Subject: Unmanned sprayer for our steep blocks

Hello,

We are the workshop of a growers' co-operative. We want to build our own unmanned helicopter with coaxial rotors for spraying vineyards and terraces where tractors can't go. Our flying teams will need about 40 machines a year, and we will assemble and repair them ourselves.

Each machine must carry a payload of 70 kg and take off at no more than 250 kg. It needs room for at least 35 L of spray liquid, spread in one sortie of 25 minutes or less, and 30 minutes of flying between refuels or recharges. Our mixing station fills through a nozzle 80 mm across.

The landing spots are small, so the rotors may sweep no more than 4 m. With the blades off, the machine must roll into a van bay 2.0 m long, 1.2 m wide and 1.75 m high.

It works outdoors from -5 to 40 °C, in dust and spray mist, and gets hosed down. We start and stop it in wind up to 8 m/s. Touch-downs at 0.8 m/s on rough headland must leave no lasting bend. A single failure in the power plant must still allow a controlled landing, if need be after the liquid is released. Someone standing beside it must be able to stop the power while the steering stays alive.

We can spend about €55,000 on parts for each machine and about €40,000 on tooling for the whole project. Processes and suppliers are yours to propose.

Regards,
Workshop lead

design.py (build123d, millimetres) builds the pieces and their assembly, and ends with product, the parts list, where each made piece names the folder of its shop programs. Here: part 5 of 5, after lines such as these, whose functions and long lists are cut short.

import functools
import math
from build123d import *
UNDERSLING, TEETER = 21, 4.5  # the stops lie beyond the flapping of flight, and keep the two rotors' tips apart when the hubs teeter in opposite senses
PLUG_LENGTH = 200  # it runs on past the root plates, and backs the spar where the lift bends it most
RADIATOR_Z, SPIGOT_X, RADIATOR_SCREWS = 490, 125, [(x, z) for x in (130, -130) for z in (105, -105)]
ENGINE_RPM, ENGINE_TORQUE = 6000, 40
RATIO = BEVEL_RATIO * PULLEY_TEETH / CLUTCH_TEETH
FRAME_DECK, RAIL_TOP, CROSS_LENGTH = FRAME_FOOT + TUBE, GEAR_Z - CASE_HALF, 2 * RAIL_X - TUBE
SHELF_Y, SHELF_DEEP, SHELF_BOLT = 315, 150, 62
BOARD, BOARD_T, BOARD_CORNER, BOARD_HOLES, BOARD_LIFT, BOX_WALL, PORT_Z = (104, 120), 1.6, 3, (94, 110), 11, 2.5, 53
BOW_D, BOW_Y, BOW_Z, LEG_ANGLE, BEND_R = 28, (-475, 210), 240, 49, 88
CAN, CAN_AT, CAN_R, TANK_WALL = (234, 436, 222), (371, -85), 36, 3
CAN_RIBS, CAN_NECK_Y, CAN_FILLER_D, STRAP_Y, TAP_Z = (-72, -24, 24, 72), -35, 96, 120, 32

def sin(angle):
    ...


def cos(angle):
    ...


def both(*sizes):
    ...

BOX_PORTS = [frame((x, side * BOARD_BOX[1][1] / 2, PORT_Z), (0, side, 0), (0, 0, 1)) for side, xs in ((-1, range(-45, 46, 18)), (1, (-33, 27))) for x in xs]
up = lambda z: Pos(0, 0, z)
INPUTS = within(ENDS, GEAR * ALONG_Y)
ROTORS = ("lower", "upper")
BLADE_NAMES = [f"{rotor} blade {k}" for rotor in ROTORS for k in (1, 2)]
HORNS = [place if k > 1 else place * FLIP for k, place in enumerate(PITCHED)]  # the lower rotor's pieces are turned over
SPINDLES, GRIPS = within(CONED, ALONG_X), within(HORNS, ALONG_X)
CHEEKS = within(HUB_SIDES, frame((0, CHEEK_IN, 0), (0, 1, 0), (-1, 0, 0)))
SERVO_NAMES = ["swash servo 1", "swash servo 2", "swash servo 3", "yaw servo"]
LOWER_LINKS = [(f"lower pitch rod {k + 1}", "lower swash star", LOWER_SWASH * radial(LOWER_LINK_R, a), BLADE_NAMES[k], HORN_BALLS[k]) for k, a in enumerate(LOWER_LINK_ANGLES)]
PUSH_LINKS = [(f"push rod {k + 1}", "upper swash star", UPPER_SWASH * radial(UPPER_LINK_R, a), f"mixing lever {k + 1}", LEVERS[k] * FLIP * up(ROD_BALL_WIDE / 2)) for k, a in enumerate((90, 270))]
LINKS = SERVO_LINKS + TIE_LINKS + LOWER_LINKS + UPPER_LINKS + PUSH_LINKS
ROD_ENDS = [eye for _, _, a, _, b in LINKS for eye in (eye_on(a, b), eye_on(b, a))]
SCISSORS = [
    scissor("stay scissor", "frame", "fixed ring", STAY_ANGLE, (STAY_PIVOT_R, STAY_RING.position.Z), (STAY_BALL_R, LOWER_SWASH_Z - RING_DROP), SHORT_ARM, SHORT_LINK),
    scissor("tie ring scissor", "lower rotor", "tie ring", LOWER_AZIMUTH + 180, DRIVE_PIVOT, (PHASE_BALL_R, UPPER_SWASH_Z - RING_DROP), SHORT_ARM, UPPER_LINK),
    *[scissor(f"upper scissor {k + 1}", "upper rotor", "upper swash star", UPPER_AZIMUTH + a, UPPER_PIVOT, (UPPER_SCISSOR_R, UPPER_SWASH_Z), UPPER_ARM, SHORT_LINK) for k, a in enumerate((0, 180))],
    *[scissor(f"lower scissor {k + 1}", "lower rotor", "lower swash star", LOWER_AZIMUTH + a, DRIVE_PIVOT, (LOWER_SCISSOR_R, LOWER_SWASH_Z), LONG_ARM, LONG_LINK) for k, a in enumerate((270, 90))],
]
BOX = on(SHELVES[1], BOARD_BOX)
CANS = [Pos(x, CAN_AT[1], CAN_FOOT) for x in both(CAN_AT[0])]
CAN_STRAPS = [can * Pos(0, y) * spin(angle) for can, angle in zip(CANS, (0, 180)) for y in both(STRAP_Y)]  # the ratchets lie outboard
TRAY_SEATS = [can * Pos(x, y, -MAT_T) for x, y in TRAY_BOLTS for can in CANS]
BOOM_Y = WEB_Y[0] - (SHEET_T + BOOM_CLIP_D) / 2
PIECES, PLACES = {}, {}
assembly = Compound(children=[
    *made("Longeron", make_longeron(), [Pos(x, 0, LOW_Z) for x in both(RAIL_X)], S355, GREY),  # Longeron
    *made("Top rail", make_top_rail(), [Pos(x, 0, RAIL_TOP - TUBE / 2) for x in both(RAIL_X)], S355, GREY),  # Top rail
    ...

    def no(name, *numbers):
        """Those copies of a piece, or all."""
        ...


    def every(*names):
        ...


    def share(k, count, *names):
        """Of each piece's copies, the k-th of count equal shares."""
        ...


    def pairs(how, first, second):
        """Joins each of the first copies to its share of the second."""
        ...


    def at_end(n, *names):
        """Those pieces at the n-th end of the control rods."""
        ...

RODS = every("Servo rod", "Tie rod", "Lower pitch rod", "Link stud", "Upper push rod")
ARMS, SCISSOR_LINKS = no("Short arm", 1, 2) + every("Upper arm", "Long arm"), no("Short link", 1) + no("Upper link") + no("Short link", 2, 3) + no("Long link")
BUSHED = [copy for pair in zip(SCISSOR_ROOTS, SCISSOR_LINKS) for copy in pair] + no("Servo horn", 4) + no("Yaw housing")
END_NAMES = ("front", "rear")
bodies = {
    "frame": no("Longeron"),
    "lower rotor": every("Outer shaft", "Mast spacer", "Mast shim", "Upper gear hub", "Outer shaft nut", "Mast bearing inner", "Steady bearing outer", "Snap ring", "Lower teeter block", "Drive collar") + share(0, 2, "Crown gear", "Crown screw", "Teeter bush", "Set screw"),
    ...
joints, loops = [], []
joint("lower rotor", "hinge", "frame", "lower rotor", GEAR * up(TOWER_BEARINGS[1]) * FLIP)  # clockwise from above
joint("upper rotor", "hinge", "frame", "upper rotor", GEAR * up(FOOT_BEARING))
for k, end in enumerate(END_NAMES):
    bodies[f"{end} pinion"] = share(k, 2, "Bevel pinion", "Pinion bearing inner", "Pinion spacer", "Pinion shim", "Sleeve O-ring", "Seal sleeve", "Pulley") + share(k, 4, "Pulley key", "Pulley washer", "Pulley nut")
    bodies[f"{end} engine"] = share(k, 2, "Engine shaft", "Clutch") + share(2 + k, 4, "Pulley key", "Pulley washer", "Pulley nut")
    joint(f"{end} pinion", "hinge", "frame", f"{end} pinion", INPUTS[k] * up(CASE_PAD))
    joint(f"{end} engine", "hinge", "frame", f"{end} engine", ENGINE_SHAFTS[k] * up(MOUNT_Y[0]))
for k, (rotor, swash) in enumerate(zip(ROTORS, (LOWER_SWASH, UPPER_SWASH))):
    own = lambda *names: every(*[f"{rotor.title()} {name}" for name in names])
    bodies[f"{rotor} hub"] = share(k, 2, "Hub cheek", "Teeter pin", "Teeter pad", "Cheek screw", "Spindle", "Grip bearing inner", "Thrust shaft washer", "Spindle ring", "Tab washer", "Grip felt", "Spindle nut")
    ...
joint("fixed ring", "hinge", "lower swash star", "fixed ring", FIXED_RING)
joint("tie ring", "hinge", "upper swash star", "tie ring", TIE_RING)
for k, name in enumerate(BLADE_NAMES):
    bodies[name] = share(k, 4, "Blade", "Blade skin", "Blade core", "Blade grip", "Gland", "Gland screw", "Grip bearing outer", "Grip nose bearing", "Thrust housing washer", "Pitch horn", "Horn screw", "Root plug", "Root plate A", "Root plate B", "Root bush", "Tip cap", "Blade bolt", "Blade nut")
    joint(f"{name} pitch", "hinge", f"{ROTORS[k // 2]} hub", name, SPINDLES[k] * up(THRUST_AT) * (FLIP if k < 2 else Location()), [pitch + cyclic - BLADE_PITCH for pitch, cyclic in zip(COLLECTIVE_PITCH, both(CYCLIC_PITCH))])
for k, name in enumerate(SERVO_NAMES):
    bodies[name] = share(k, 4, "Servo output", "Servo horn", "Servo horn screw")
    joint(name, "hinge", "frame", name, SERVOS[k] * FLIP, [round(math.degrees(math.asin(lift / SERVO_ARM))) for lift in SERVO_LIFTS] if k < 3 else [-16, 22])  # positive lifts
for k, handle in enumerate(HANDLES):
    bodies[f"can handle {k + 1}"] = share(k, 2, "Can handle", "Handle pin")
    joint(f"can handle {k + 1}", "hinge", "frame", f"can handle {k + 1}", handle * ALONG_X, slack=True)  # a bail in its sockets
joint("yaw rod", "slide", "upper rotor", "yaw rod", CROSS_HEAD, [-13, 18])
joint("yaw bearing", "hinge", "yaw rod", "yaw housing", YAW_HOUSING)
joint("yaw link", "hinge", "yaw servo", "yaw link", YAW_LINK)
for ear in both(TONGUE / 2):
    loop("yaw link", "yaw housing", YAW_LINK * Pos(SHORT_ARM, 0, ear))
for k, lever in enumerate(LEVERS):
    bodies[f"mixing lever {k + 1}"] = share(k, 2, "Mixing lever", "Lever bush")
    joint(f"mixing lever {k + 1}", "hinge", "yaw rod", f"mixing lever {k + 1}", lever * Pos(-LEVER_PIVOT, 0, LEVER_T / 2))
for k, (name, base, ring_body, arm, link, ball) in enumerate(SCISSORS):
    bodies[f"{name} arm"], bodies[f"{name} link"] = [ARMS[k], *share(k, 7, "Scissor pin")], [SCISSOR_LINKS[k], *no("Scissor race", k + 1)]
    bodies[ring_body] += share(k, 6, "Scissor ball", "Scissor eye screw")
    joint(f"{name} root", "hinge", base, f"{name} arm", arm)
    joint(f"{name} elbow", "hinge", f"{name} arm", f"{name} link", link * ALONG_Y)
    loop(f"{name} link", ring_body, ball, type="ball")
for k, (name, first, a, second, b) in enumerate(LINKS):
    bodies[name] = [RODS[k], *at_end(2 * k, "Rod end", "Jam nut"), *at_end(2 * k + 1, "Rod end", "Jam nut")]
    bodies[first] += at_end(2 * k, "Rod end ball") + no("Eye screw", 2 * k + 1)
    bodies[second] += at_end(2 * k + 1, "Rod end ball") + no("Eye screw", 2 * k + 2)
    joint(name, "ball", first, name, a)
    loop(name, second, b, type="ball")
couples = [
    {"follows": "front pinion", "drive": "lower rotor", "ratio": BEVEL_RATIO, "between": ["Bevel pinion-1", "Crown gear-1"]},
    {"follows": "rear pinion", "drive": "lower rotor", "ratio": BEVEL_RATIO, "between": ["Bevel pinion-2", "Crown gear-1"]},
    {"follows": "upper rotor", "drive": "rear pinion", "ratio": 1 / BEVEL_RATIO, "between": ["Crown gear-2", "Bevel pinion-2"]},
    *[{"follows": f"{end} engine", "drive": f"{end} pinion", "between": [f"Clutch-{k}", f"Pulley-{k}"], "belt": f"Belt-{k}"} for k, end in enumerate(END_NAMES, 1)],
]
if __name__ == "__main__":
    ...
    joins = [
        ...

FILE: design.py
        *pairs("weld", no("Bow saddle"), no("Longeron", 1, 2, 1, 2)), *pairs("press", no("Skid plug"), no("Skid")), *pairs("clamp", no("Bow saddle"), no("Bow")), *pairs("clamp", no("Bow cap"), no("Bow")),
        *pairs("snap", every("Fuel filler", "Fuel pump"), no("Fuel tank")), *pairs("tie", no("Fuel strap"), no("Fuel tank")), *pairs("tie", no("Fuel strap"), no("Tank pan")),  # the straps are drawn tight by cam buckles, which are left out
        *[join for inner, outer in (  # rings drawn at their seat's size are light push fits behind a nut, clip or cap, and the nozzles grip by a collet
            ("Mast bearing inner", "Outer shaft"), ("Mast bearing outer", "Mast tower"), ("Mast seal", "Mast tower"), ("Foot bearing inner", "Inner shaft"), ("Foot bearing outer", "Sump"), ("Foot seal", "Foot cap"),
            ("Steady bearing inner", "Inner shaft"), ("Steady bearing outer", "Drive collar"), ("Pinion bearing inner", "Bevel pinion"), ("Pinion bearing outer", "Pinion cartridge"), ("Pinion seal", "Pinion cartridge"),
            ("Lower swash race", "Lower swash star"), ("Lower swash bearing inner", "Lower swash star"), ("Lower swash bearing outer", "Fixed ring"),
            ("Upper swash race", "Upper swash star"), ("Upper swash bearing inner", "Upper swash star"), ("Upper swash bearing outer", "Tie ring"),
            ("Grip bearing inner", "Spindle"), ("Teeter pin", "Hub cheek"), ("Guide pin", "Cross head"), ("Nozzle", "Spray boom"),
        ) for join in pairs("press", no(inner), no(outer))],
        *pairs("press", no("Scissor race"), SCISSOR_LINKS), *pairs("press", no("Teeter bush"), every("Lower teeter block", "Upper teeter block")),
        *pairs("press", no("Grip bearing outer"), no("Gland")), *pairs("press", no("Grip nose bearing"), no("Blade grip")), *pairs("press", no("Pivot bush"), BUSHED), *pairs("press", no("Lever bush"), no("Mixing lever")), *pairs("press", no("Chin nut"), no("Chin plate")),
        ["Lower circlip-1", "Lower swash star-1", "snap"], ["Upper circlip-1", "Upper swash star-1", "snap"], ["Snap ring-1", "Drive collar-1", "snap"], *pairs("tie", no("Bow tie"), no("Bow", 1)),
        *pairs("snap", every("Lower slider", "Upper slider"), every("Lower swash ball", "Upper swash ball")), *pairs("snap", no("Can cap"), no("Spray can")),
        *[join for name in ("Blade skin", "Blade core", "Root plug", "Root plate A", "Root plate B", "Root bush", "Tip cap") for join in pairs("glue", no(name), no("Blade"))], *pairs("glue", no("Blade skin"), no("Blade core")),  # toughened epoxy
        *pairs("glue", no("Yaw guide"), no("Inner shaft")), *pairs("glue", no("Teeter pad"), no("Spindle")), *pairs("clamp", no("Air filter"), no("Engine")), *pairs("clamp", no("Boom tee"), no("Spray boom")), *pairs("clamp", no("Boom clip"), no("Spray boom")),
        *pairs("weld", no("Carrier web"), no("Outrigger")), *[[deck, tube, "weld"] for deck in no("Carrier deck") for tube in no("Outrigger")],  # TIG, 5356 filler
        *pairs("press", no("Handle pin"), no("Can handle")), ["Drain elbow-1", "Can tap-2", "press"],
        *pairs("tie", no("Can strap"), no("Spray can")), *pairs("tie", no("Can strap"), no("Can tray")), *pairs("tie", no("Can strap"), no("Ratchet")),  # not knotted: the ratchets tension and lock the straps
    ]

    # ======== Order of assembly
    X, Y, Z = Vector(1, 0, 0), Vector(0, 1, 0), Vector(0, 0, 1)

    def own_way(copy, way):
        name, _, number = copy.rpartition("-")
        place = PLACES[name][int(number) - 1]
        return (place * Pos(way)).position - place.position

    def put(copies, way=Z, travel=150):
        """Together, from a direction of the helicopter."""
        return [{"put": copies, "from": way, "travel": travel}]

    def fit(copies, way=Z, travel=60):
        """One by one, each from a direction of its own."""
        return [step for copy in copies for step in put([copy], own_way(copy, way), travel)]

    def rings(name, number, way=Z, travel=60):
        copies = no(f"{name} inner", number) + no(f"{name} outer", number)
        return put(copies, own_way(copies[0], way), travel)

    def wound(copies):
        return [{"put": [copy], "in_place": "wound"} for copy in copies]

    def by_path(path, steps):
        return [{"put": step["put"], "path": path} for step in steps]

    groups = []

    def group(name, first, *steps, way=Z, travel=150):
        """Built aside on its first copy, then put in as one."""
        groups.append({"group": name, "steps": [{"put": first}, *sum(steps, [])]})
        return put(["@" + name], way, travel)

    def bushes(*hosts):
        return fit([bush for bush, host in zip(no("Pivot bush"), BUSHED) if host in hosts], travel=14)

    def crown(k, hub, travel):
        return group(f"crown gear {k + 1}", no(hub), fit(no("Crown gear", k + 1), -Z), fit(share(k, 2, "Crown screw")), way=-Z, travel=travel)

    def cartridge(k):
        mine = lambda *names: share(k, 2, *names)
        return group(f"{END_NAMES[k]} cartridge", mine("Pinion cartridge"), rings("Pinion bearing", 2 * k + 1, -Z), fit(mine("Pinion spacer", "Pinion shim")), rings("Pinion bearing", 2 * k + 2), fit(mine("Bevel pinion"), -Z, 140), fit(mine("Sleeve O-ring", "Seal sleeve", "Pinion seal"), travel=80),
                     way=INPUTS[k].z_axis.direction) + fit(mine("Cartridge screw"))

    def servo(k):
        return put(share(k, 4, "Servo", "Servo output"), Z if k < 3 else -Z) + fit(share(k, 4, "Servo screw", "Servo horn", "Servo horn screw"), travel=25) + bushes(*no("Servo horn", k + 1))

    def swashplate(k, ring_name, travel):
        own = lambda *names: every(*[f"{ROTORS[k].title()} {name}" for name in names])
        return group(f"{ROTORS[k]} swashplate", own("swash star"), fit(own("retainer"), -Z), rings(f"{ROTORS[k].title()} swash bearing", 1, -Z), fit(own("circlip")), fit(no(ring_name), -Z), fit(share(k, 2, "Retainer screw")),
                     put(own("swash ball", "swash race")), fit(own("slider")), travel=travel)

    def cheek(k):
        return group(f"cheek {k + 1}", no("Hub cheek", k + 1), fit(no("Teeter pin", k + 1), -Z), way=CHEEKS[k].z_axis.direction)

    def grip(k):
        mine = lambda *names: share(k, 4, *names)
        way = SPINDLES[k].z_axis.direction
        return group(f"grip {k + 1}", mine("Spindle"), fit(mine("Teeter pad", "Grip felt")), group(f"gland {k + 1}", mine("Gland"), fit(mine("Grip bearing outer"), -Z), way=way),
                     put(mine("Thrust housing washer", "Thrust shaft washer"), way), fit(mine("Spindle ring", "Tab washer", "Spindle nut", "Grip bearing inner")),
                     group(f"fork {k + 1}", mine("Blade grip"), fit(mine("Grip nose bearing"), -Z), way=way), fit(mine("Gland screw")), way=-CHEEKS[k - k % 2].z_axis.direction)  # sideways, under the first cheek's hooks

    def hub(k, shaft):
        return [*group(f"{ROTORS[k]} teeter block", no(f"{ROTORS[k].title()} teeter block"), fit(share(k, 2, "Teeter bush")), travel=450), *fit(no(f"{shaft} nut", 2), travel=400),
                *cheek(2 * k), *grip(2 * k), *grip(2 * k + 1), *fit(share(2 * k, 4, "Cheek screw")), *cheek(2 * k + 1), *fit(share(2 * k + 1, 4, "Cheek screw")), *fit(share(k, 2, "Pitch horn"), Y), *fit(share(k, 2, "Horn screw"))]

    def rod(k):
        name, _, a, _, b = LINKS[k]
        ends = [fit(at_end(n, "Jam nut"), -Z, 30) + put(at_end(n, "Rod end", "Rod end ball"), -ROD_ENDS[n].x_axis.direction, 30) for n in (2 * k, 2 * k + 1)]
        steps = group(name, [RODS[k]], *ends, way=b.z_axis.direction if LINKS[k] in PUSH_LINKS else (a.z_axis.direction + b.z_axis.direction).normalized(), travel=60)
        return by_path([(b.position - a.position).normalized() * 24, HORNS[LOWER_LINKS.index(LINKS[k])].y_axis.direction * 80], steps) if LINKS[k] in LOWER_LINKS else steps

    def mixer(k):
        """A mixing lever, with its push rod screwed to its inner face."""
        lever, n = f"Mixing lever-{k + 1}", LINKS.index(PUSH_LINKS[k])
        return group(f"lever {k + 1}", [lever], fit(no("Lever bush", k + 1), travel=14), rod(n), fit(no("Eye screw", 2 * n + 2)), way=own_way(lever, Z)) + fit(no("Lever pin", k + 1) + no("Eye screw", 2 * n + 1))

    def scissor_steps(k):
        name, _, _, _, link, ball = SCISSORS[k]
        return [*put([ARMS[k]], ball.z_axis.direction, 60), *group(name, [SCISSOR_LINKS[k]], bushes(SCISSOR_LINKS[k]), put(share(k, 6, "Scissor race", "Scissor ball"), link.z_axis.direction, 30), way=ball.z_axis.direction, travel=60),
                *fit(share(k, 7, "Scissor pin"), travel=32)]

    def blade(k):
        mine = lambda *names: share(k, 4, *names)
        return group(BLADE_NAMES[k], mine("Blade"), fit(mine("Blade core"), -X), fit(mine("Blade skin"), Y), fit(mine("Root plug"), -Z, PLUG_LENGTH + 20), fit(mine("Root plate A"), Y), fit(mine("Root plate B"), -Y), fit(mine("Root bush", "Tip cap")),
                     way=GRIPS[k].z_axis.direction) + fit(mine("Blade bolt", "Blade nut"))

    def power_unit(k):
        mine, way = lambda *names: share(k, 2, *names), INPUTS[k].z_axis.direction
        return [*fit(mine("Mount screw", "Engine mount", "Levelling nut"), travel=85),
                *by_path([Z * 26, way * 450], group(f"{END_NAMES[k]} engine", mine("Engine", "Engine shaft"), fit(no("Pulley key", k + 3)), fit(mine("Clutch"), -Z, 120), fit(share(2 + k, 4, "Pulley washer", "Pulley nut")),
                       fit(mine("Air filter")), by_path([Z * -200, way * -100], put(mine("Belt"))))),  # the belt goes in with the engine, hung on its clutch
                *fit(mine("Engine nut"), travel=18), *fit(mine("Silencer"), Y, 250), *fit(mine("Exhaust screw"), travel=18), *fit(no("Pulley key", k + 1) + mine("Pulley") + share(k, 4, "Pulley washer", "Pulley nut")),
                *group(f"{END_NAMES[k]} radiator", mine("Radiator bracket"), fit(mine("Radiator stay", "Fan heat shield"), -Y), fit(mine("Shield screw", "Shield nut", "Radiator", "Radiator screw")), way=way, travel=200)]

    def can(k):
        mine = lambda *names: share(k, 2, *names)
        tap_nut, outlet_nut = mine("Bulkhead nut")  # both go in through the mouth
        return group(f"can {k + 1}", mine("Spray can"), fit(mine("Can handle", "Handle pin", "Bulkhead gasket", "Suction elbow")), put(mine("Can tap", "Tap lever"), -Y),
                     by_path([Y * (CAN_NECK_Y + CAN[1] / 2 - 10), Z * 300], put([tap_nut])), put([outlet_nut], Z, 300), fit(mine("Can cap")))

    TAB_SCREWS = share(0, 2, "Fairing screw")[-2:]
    each = lambda steps, count: [step for k in range(count) for step in steps(k)]
    main = [
        {"put": no("Longeron", 1)}, *put(no("Cross tube", 1, 2) + no("Engine bearer"), X), *put(no("Longeron", 2), X), *put(no("Tank pan"), -Z), *put(no("Post")), *fit(no("Brace")), *put(no("Top rail")), *put(no("Cross tube", 3, 4)), *put(no("Bow saddle"), -Z),
        *fit(every("Crush sleeve", "Tapped sleeve", "Side heat shield"), travel=30), *put(no("Cross heat shield")),
        *group("fuel tank", no("Fuel tank"), fit(no("Fuel pump"), travel=220), travel=420), *wound(no("Fuel strap")), *by_path([Z * 15, X * 200], put(no("Fuel filler"))),
        *put(no("Firewall"), X, 320), *fit(no("Firewall screw"), travel=20),
        *group("carrier", no("Outrigger", 2), put(no("Carrier deck")), put(no("Outrigger", 1), -Z), put(no("Carrier web"), -Z), fit(every("Spray pump", "Pump screw")), way=-Z, travel=300), *fit(every("Skirt bracket", "Outrigger screw")), *fit(no("Skirt screw"), travel=90),
        *group("undercarriage", no("Skid", 1), put(no("Bow"), (cos(LEG_ANGLE), 0, sin(LEG_ANGLE))), put(no("Skid", 2), (cos(LEG_ANGLE), 0, -sin(LEG_ANGLE))), put(every("Wheel socket", "Wheel stay")),
               fit(no("Skid plug")), put(no("Handling wheel"), -Z), fit(every("Axle screw", "Axle nut")), wound(no("Bow tie")), way=-Z),
        *put(no("Bow cap"), -Z), *fit(no("Clamp screw")),
        *group("belly plate", no("Belly plate"), put(every("Strainer", "Strainer outlet"), -Z), fit(no("Radar altimeter") + no("Unit screw", 9, 10, 11, 12)), way=-Z), *fit(no("Bracket screw", 5, 6)),
        *group("gearbox", no("Gear case"),
               group("inner shaft", no("Inner shaft"), crown(1, "Lower gear hub", 120), group("sump", no("Sump"), rings("Foot bearing", 1, -Z), fit(no("Drain plug") + no("Oil union", 1)), way=-Z), fit(no("Inner shaft nut", 1)),
                     group("foot cap", no("Foot cap"), put(no("Foot seal"), -Z), way=-Z), fit(no("Foot cap screw") + no("Yaw guide")), way=-Z, travel=850),
               fit(no("Sump screw")),
               group("tower", no("Mast tower"), rings("Mast bearing", 1, -Z), fit(every("Mast spacer", "Mast shim"), travel=150), rings("Mast bearing", 2), put(no("Outer shaft"), Z, 200), put(no("Mast seal"), Z, 280), crown(0, "Upper gear hub", 80),
                     fit(no("Outer shaft nut", 1)), travel=780),
               each(cartridge, 2), group("servo deck", no("Servo deck"), each(servo, 3), travel=750), fit(every("Tower screw", "Breather", "Sight plug", "Rotor speed pickup") + no("Oil union", 2), travel=32),
               group("yaw rod", no("Yaw rod"), put(no("Yaw lid"), -Z), rings("Yaw bearing", 1, -Z), fit(no("Yaw nut", 1)), group("yaw housing", no("Yaw housing"), bushes("Yaw housing-1"), way=-Z), fit(no("Yaw lid screw")), way=-Z, travel=930),
               put(no("Yaw pillar"), -Z), group("yaw servo", no("Yaw plate"), servo(3), way=-Z), fit(no("Pillar screw"), travel=110), put(no("Short arm", 3), -X), fit(share(6, 7, "Scissor pin")), travel=260),
        *fit(no("Upper seam strip"), X), *fit(no("Lower seam strip"), X), *fit(no("Gearbox bolt"), travel=65), *fit(no("Gearbox nut"), travel=30),
        *each(power_unit, 2), *fit(no("Bracket screw", 1, 2, 3, 4, 15, 16, 17, 18), travel=30), *fit(no("Oil cooler") + no("Unit screw", 13, 14), travel=30),
        *group("chin plate", no("Chin plate"), fit(no("Chin nut"), travel=20), way=-Z), *fit(no("Bracket screw", 19, 20)),
        *group("stay ring", no("Stay ring"), bushes("Stay ring-1"), travel=600), *fit(no("Stay screw")), *swashplate(0, "Fixed ring", 560), *hub(0, "Outer shaft"),
        *group("drive collar", no("Drive collar"), bushes("Drive collar-1"), rings("Steady bearing", 1), fit(no("Snap ring")), travel=360), *fit(no("Set screw", 1, 2)), *swashplate(1, "Tie ring", 320),
        *group("scissor collar", no("Scissor collar"), bushes("Scissor collar-1"), travel=240), *fit(no("Set screw", 3, 4)), *hub(1, "Inner shaft"),
        *group("cross head", no("Cross head"), fit(no("Guide pin"), -Z)), *fit(no("Yaw nut", 2)), *each(mixer, 2),
        *each(lambda k: rod(k) + fit(share(k, len(LINKS), "Eye screw"), travel=22), len(LINKS) - len(PUSH_LINKS)), *each(scissor_steps, 6), *fit(no("Scissor eye screw"), travel=26),
        *group("avionics", no("Avionics shelf"), fit(every("Flight computer", "Telemetry radio", "Satellite receiver") + no("Unit screw", 1, 2, 3, 4, 5, 6))),
        *put(no("Battery shelf")), *fit(no("Bracket screw")[6:14]),
        *fit(no("Battery") + no("Unit screw", 7, 8) + every("Board box", "Power board", "Board screw")), *put(no("Grommet")), *fit(every("Box lid", "Box bolt"), travel=85), *fit(no("Box nut"), travel=30),
        *group("rear fairing", no("Rear fairing"), fit(every("Aerial", "Aerial washer", "Aerial nut", "Stop button", "Master switch", "Switch nut")), way=Y, travel=700),
        *group("front fairing", no("Front fairing"), fit(no("Shoulder tab"), -Z), fit(TAB_SCREWS), way=-Y, travel=900),
        *fit([screw for screw in no("Fairing screw") if screw not in TAB_SCREWS] + every("Chin screw", "Fuel cap")), *put(no("Can tray")), *fit(every("Tray bolt", "Tray nut")), *put(no("Can mat")),
        *by_path([Z * -90, X * 1100], group("boom", no("Spray boom"), *[put(no(f"Boom {name}", n), way, 320) for name, n, way in (("tee", 1, -X), ("clip", 1, -X), ("clip", 2, X), ("tee", 2, X))], put(no("Nozzle", 1) + no("Flush cap"), -X), put(no("Nozzle", 2), X))),
        *fit(every("Clip screw", "Clip nut")),
        *each(can, 2), *fit(no("Drain elbow")),
        *put(no("Ratchet")), *wound(no("Can strap")),
        *each(blade, 4),
    ]

    # ======== Cables and hoses
    # The ties that hold them to the frame, their plugs and the hose clips are left out
    def cable(d, *corners, finish="black rubber"):
        """Straight from corner to corner, each rounded to 3.6 diameters."""
        corners = [Vector(c) for c in corners]
        ways = [(b - a).normalized() for a, b in zip(corners, corners[1:])]
        through = [(corners[0], ways[0])]
        for corner, before, after in zip(corners[1:], ways, ways[1:]):
            back = 3.6 * d * math.tan(math.radians(before.get_angle(after) / 2))
            through += [(corner - before * back, before), (corner + after * back, after)]
        return {"d": d, "finish": finish, "through": [["frame", point, way] for point, way in through + [(corners[-1], ways[-1])]]}

    def from_board(plug_x, plug_y, port_x, lane_y):
        """Up from a plug of the power board and out through a grommet."""
        top, port, way = BOX[0].position.Z + BOARD_LIFT + BOARD_T, (BOX[0] * BOX_PORTS[0]).position.Z, math.copysign(1, lane_y - SHELF_Y)
        return (plug_x, plug_y, top), (plug_x, plug_y, port), *[(port_x, BOX[0].position.Y + way * (BOARD[1] / 2 + 2), port)] * (port_x != plug_x), (port_x, lane_y, port)

    def under_nut(plug_x, plug_y, port_x):
        """Down close to the box and over the shelf's edge, clear of the rear pulley's nut."""
        return *from_board(plug_x, plug_y, port_x, 255), (port_x, 234, RAIL_TOP + 8)

    PALE_HOSE, FUEL_HOSE = "#c9c9c6 plastic", "#d8c25a plastic"
    # Supply: two 28 V 18 A starter-generators and the 25.6 V 6 Ah battery (cables of 8); the battery feeds the power board's J1 by two 4 mm2 wires, 28 A, and the oil cooler from a fused outlet, 1.4 A. The master switch opens the battery's outlets.
    # Servos: J2 to J5, one cable and one 5 A fuse (F1, F7 to F9) a servo, 3.8 A peak each; their drivers and output encoders are inside.
    # Engines: J6 and J7 to each control unit (ignition, throttle servo, speed encoder), 3.5 A, each through a 7.5 A fuse (F2, F5) and a relay (K1, K2) of its own. Each control unit feeds its radiator fan, 4.3 A, from its own generator.
    # Fuel pumps, 1.1 A each, fed only from their own engine's rail behind its relay: the rear one by J8 through F6, 3 A, the front one by its control unit, whose lead so carries 4.6 A.
    # Avionics rail, F3 3 A: J9 to the flight computer, which feeds and reads radio, satellite receiver, altimeter, rotor speed pickup, fuel level sender and oil sensor. It polls servos and control units on two half-duplex RS485 buses, either of which will do.
    # Spray rail, F4 3 A: J11 to the pump, 1.5 A, switched by Q1, with 5 V for its flow sensor.
    # The engines run on the relays' rest contacts, so a failed coil or lead stops neither. The stop button (J10), or the cut-off line of flight computer and radio, pulls both relays in and stops both engines; the servos stay powered. There are no brakes.
    cables = [
        cable(8, (-78, 393, 726), (-78, 442, 726), (-78, 442, 620), (0, 442, 540), (0, 442, 481.5)),  # battery to rear starter-generator
        cable(8, (-94, 393, 726), (-94, 430, 726), (-162, 430, 660), (-162, -300, 660), (-110, -442, 560), (0, -442, 540), (0, -442, 481.5)),  # and to the front one
        cable(4, (13, 385, 690.6), (15, 385, 731), (15, 419, 731), (-60, 419, 726), (-60, 393, 726)),  # battery to power board
        cable(4, (20, 385, 690.6), (19, 385, 731), (19, 424, 731), (-64, 424, 726), (-64, 393, 726), finish="red rubber"),
        cable(4, (-46, 393, 726), (-46, 409, 726), (0, 412, 706), (0, 452, 706)),  # oil cooler
        cable(4, *from_board(64, 292, 61, 246), (61, 246, 842), (112, 170, 842), (112, 104, 842)),  # swash servos
        cable(4, *from_board(34, 292, 39, 246), (39, 246, 812), (-172, 150, 812), (-172, 30, 812), (-172, 30, 842), (-146, 45, 842)),
        cable(4, *from_board(54, 292, 57, 240), (57, 240, 815), (160, 150, 815), (160, -130, 815), (103, -189, 842), (34, -149, 842)),
        cable(4, *from_board(44, 292, 43, 234), (43, 234, 620), (90, 234, 560), (90, 150, 560), (46, 115, 545), (46, 90, 545)),  # yaw servo
        cable(4, *under_nut(24, 292, 23), (23, 234, 620), (38, 335, 580), (38, 335, 541.5)),  # engine control units
        cable(4, *under_nut(12, 292, 7), (7, 235, 630), (-115, 235, 630), (-115, -240, 630), (-38, -335, 580), (-38, -335, 541.5)),
        *[cable(4, (50 * end, 413 * end, 525), (50 * end, 470 * end, 525), (20 * end, 490 * end, 500), (20 * end, 501 * end, 500)) for end in (-1, 1)],  # radiator fans
        cable(4, *under_nut(3, 296, 3), (3, 235, 636), (-108, 235, 636), (-108, -20, 636), (-52, 27, 560), (-52, 27, 511.5)),  # rear fuel pump
        cable(4, (-58, -335, 541.5), (-58, -335, 558), (-78, -235, 558), (-78, -110, 558), (-52, -66, 558), (-52, -66, 511.5)),  # front fuel pump, from its engine's control unit
        cable(4, *from_board(77, 348, 77, 420), (150, 420, 737), (150, 330, 737), (150, 300, 850), (150, 240, 850), (150, 210, 737), (150, 160, 737), (167.3, 160, 738)),  # stop button; the slack lets the rear fairing draw back to its plugs
        cable(3, (-110, 393, 726), (-110, 410, 726), (-110, 410, 790), (140, 410, 790), (140, 300, 870), (140, 230, 870), (140, 210, 700), (140, 160, 700), (170.8, 160, 688)),  # master switch
        cable(5, *from_board(97, 317, 95, 234), (112, 234, 560), (112, 234, 186), (112, 80, 186), (80, 80, 186)),  # spray pump
        cable(5, *from_board(75, 294, 77, 240), (165, 225, 712), (165, -226, 712), (32, -230, 699), (32, -265, 699)),  # flight computer
        cable(3, (48, -265, 699), (48, -250, 699), (95, -250, 689), (95, -277, 689)),  # satellite receiver
        cable(4, (-48, -265, 699), (-48, -248, 699), (-79, -248, 690), (-79, -265, 690)),  # radio
        cable(3, (-111, -265, 690), (-111, -235, 690), (-174, -190, 690), (-174, 50, 690), (-174, 70, 790), (-174, 110, 790), (-174, 130, 674.2), (-174, 160, 674.2), (-187.7, 160, 675.2)),  # aerial
        cable(3, (-32, -265, 699), (-32, -228, 699), (-162, -225, 720), (-162, 93.5, 756), (-117.8, 68, 756)),  # rotor speed pickup
        cable(3, (-16, -265, 699), (-16, -235, 699), (-16, -235, 622), (-85, -235, 622), (-85, -80, 622), (0, -80, 622), (0, -80, 657)),  # oil sensor
        cable(3, (0, -265, 699), (0, -235, 699), (0, -235, 570), (-85, -235, 570), (-85, -20, 570), (-56, 18, 550), (-56, 18, 511.5)),  # fuel level sender
        cable(3, (16, -265, 699), (16, -235, 699), (16, -235, 622), (112, -235, 600), (112, -235, 300), (100, -270, 290), (80, -270, 250), (80, -309, 250)),  # altimeter
        cable(8, (-64, -66, 511.5), (-64, -66, 548), (-96, -120, 548), (-96, -235, 548), (30, -300, 530), (30, -343, 530), finish=FUEL_HOSE),  # fuel to the throttle bodies
        cable(8, (-64, 33, 511.5), (-64, 33, 548), (-96, 100, 548), (-96, 235, 548), (-30, 300, 530), (-30, 343, 530), finish=FUEL_HOSE),
        *[cable(20, (x, 450 * end, RADIATOR_Z), (x, 525 * end, RADIATOR_Z)) for x in both(SPIGOT_X) for end in (-1, 1)],  # coolant
        cable(10, (-69.3, 40, 649), (-69.3, 40, 608), (-100, 250, 608), (-100, 300, 628), (-40, 440, 628), (-40, 440, 671)),  # gearbox oil to the cooler
        cable(10, (40, 446, 746), (40, 428, 746), (16, 300, 860), (15.8, 89.6, 860), (15.8, 89.6, 811)),  # and back, over the rear mesh
        *[cable(13, (347 * side, -120, 227), (260 * side, -120, 227), (215 * side, 30, 205), (200 * side, 166, 200), (x, 166, 200), (x, 109, 200), finish=PALE_HOSE) for side, x in ((-1, -68), (1, -42))],  # cans to pump
        cable(12, (-60, 51, 200), (-60, -100, 200), (-70, -200, 226), (-70, -296, 226), finish=PALE_HOSE),  # pump to strainer
        cable(10, (-102, -345, 158), (-130, -345, 158), (-165, BOOM_Y, 174), (-194, BOOM_Y, 179), finish=PALE_HOSE),  # strainer to boom
        cable(10, (-38, -345, 158), (20, -345, 158), (160, -290, 160), (340, BOOM_Y - 8, 172), (370, BOOM_Y, 179), (402, BOOM_Y, 179), finish=PALE_HOSE),
    ]

    SPIN_UP = 90
    product = {
        "name": "Coaxial crop-spraying unmanned helicopter",
        "yearly": 40,
        "pieces": PIECES, "bodies": bodies, "joins": joins, "joints": joints, "loops": loops, "couples": couples, "cables": cables,
        "order": groups + main,
        "stops": [{"joint": f"{rotor} teeter", "at": side * TEETER, "between": [f"Spindle-{2 * k + (1 if side > 0 else 2)}", f"{rotor.title()} teeter block-1"]} for k, rotor in enumerate(ROTORS) for side in (1, -1)],
        "bends": [[pad, f"{rotor.title()} teeter block-1"] for k, rotor in enumerate(ROTORS) for pad in share(k, 2, "Teeter pad")],
        "drives": [  # the rotors are one axis: both pinions turn the lower rotor's crown gear, and the upper rotor is geared to it
            *[{"joint": "lower rotor", "by": share(k, 2, "Engine", "Engine shaft"), "rated": round(ENGINE_TORQUE * RATIO), "peak": round(ENGINE_TORQUE * RATIO), "speed": round(6 * ENGINE_RPM / RATIO)} for k in (0, 1)],
            *[{"joint": name, "by": share(k, 4, "Servo", "Servo output"), "rated": 30, "peak": 45, "speed": 150} for k, name in enumerate(SERVO_NAMES)],
        ],
        "tools": [{"on": f"Can tray-{k + 1}", "at": place.position, "payload_kg": 35} for k, place in enumerate(CANS)],  # the rated 70 kg; these cans hold 40 L
        "carries": [{"on": no("Can tray"), "newtons": 690}],
        "balances": True,
        "show": [
            {"move": {"lower rotor": SPIN_UP * (k + 1), "lower teeter": teeter, "upper teeter": teeter, **dict(zip(SERVO_NAMES, angles))}, "seconds": 1.3, "steady": True}
            for k, (teeter, *angles) in enumerate([(0, 12, 12, 12, 10), (2, 8, 3, 1, 3), (0, -5, -5, -5, 2), (0, 0, 0, 0, 0)])
        ],
        "spec": {
            "grams": 138000,
            "volts": 28, "use": "outdoor", "rpm": ENGINE_RPM,
            "flows": [{"of": "water", "bar": 3, "in": (tee * Pos(15, 0, -31)).position, "out": (nozzle * up(-24)).position, "bore": 1.5} for tee, nozzle in zip(PLACES["Boom tee"], PLACES["Nozzle"])],  # the spray, from where the hoses end
        },
    }
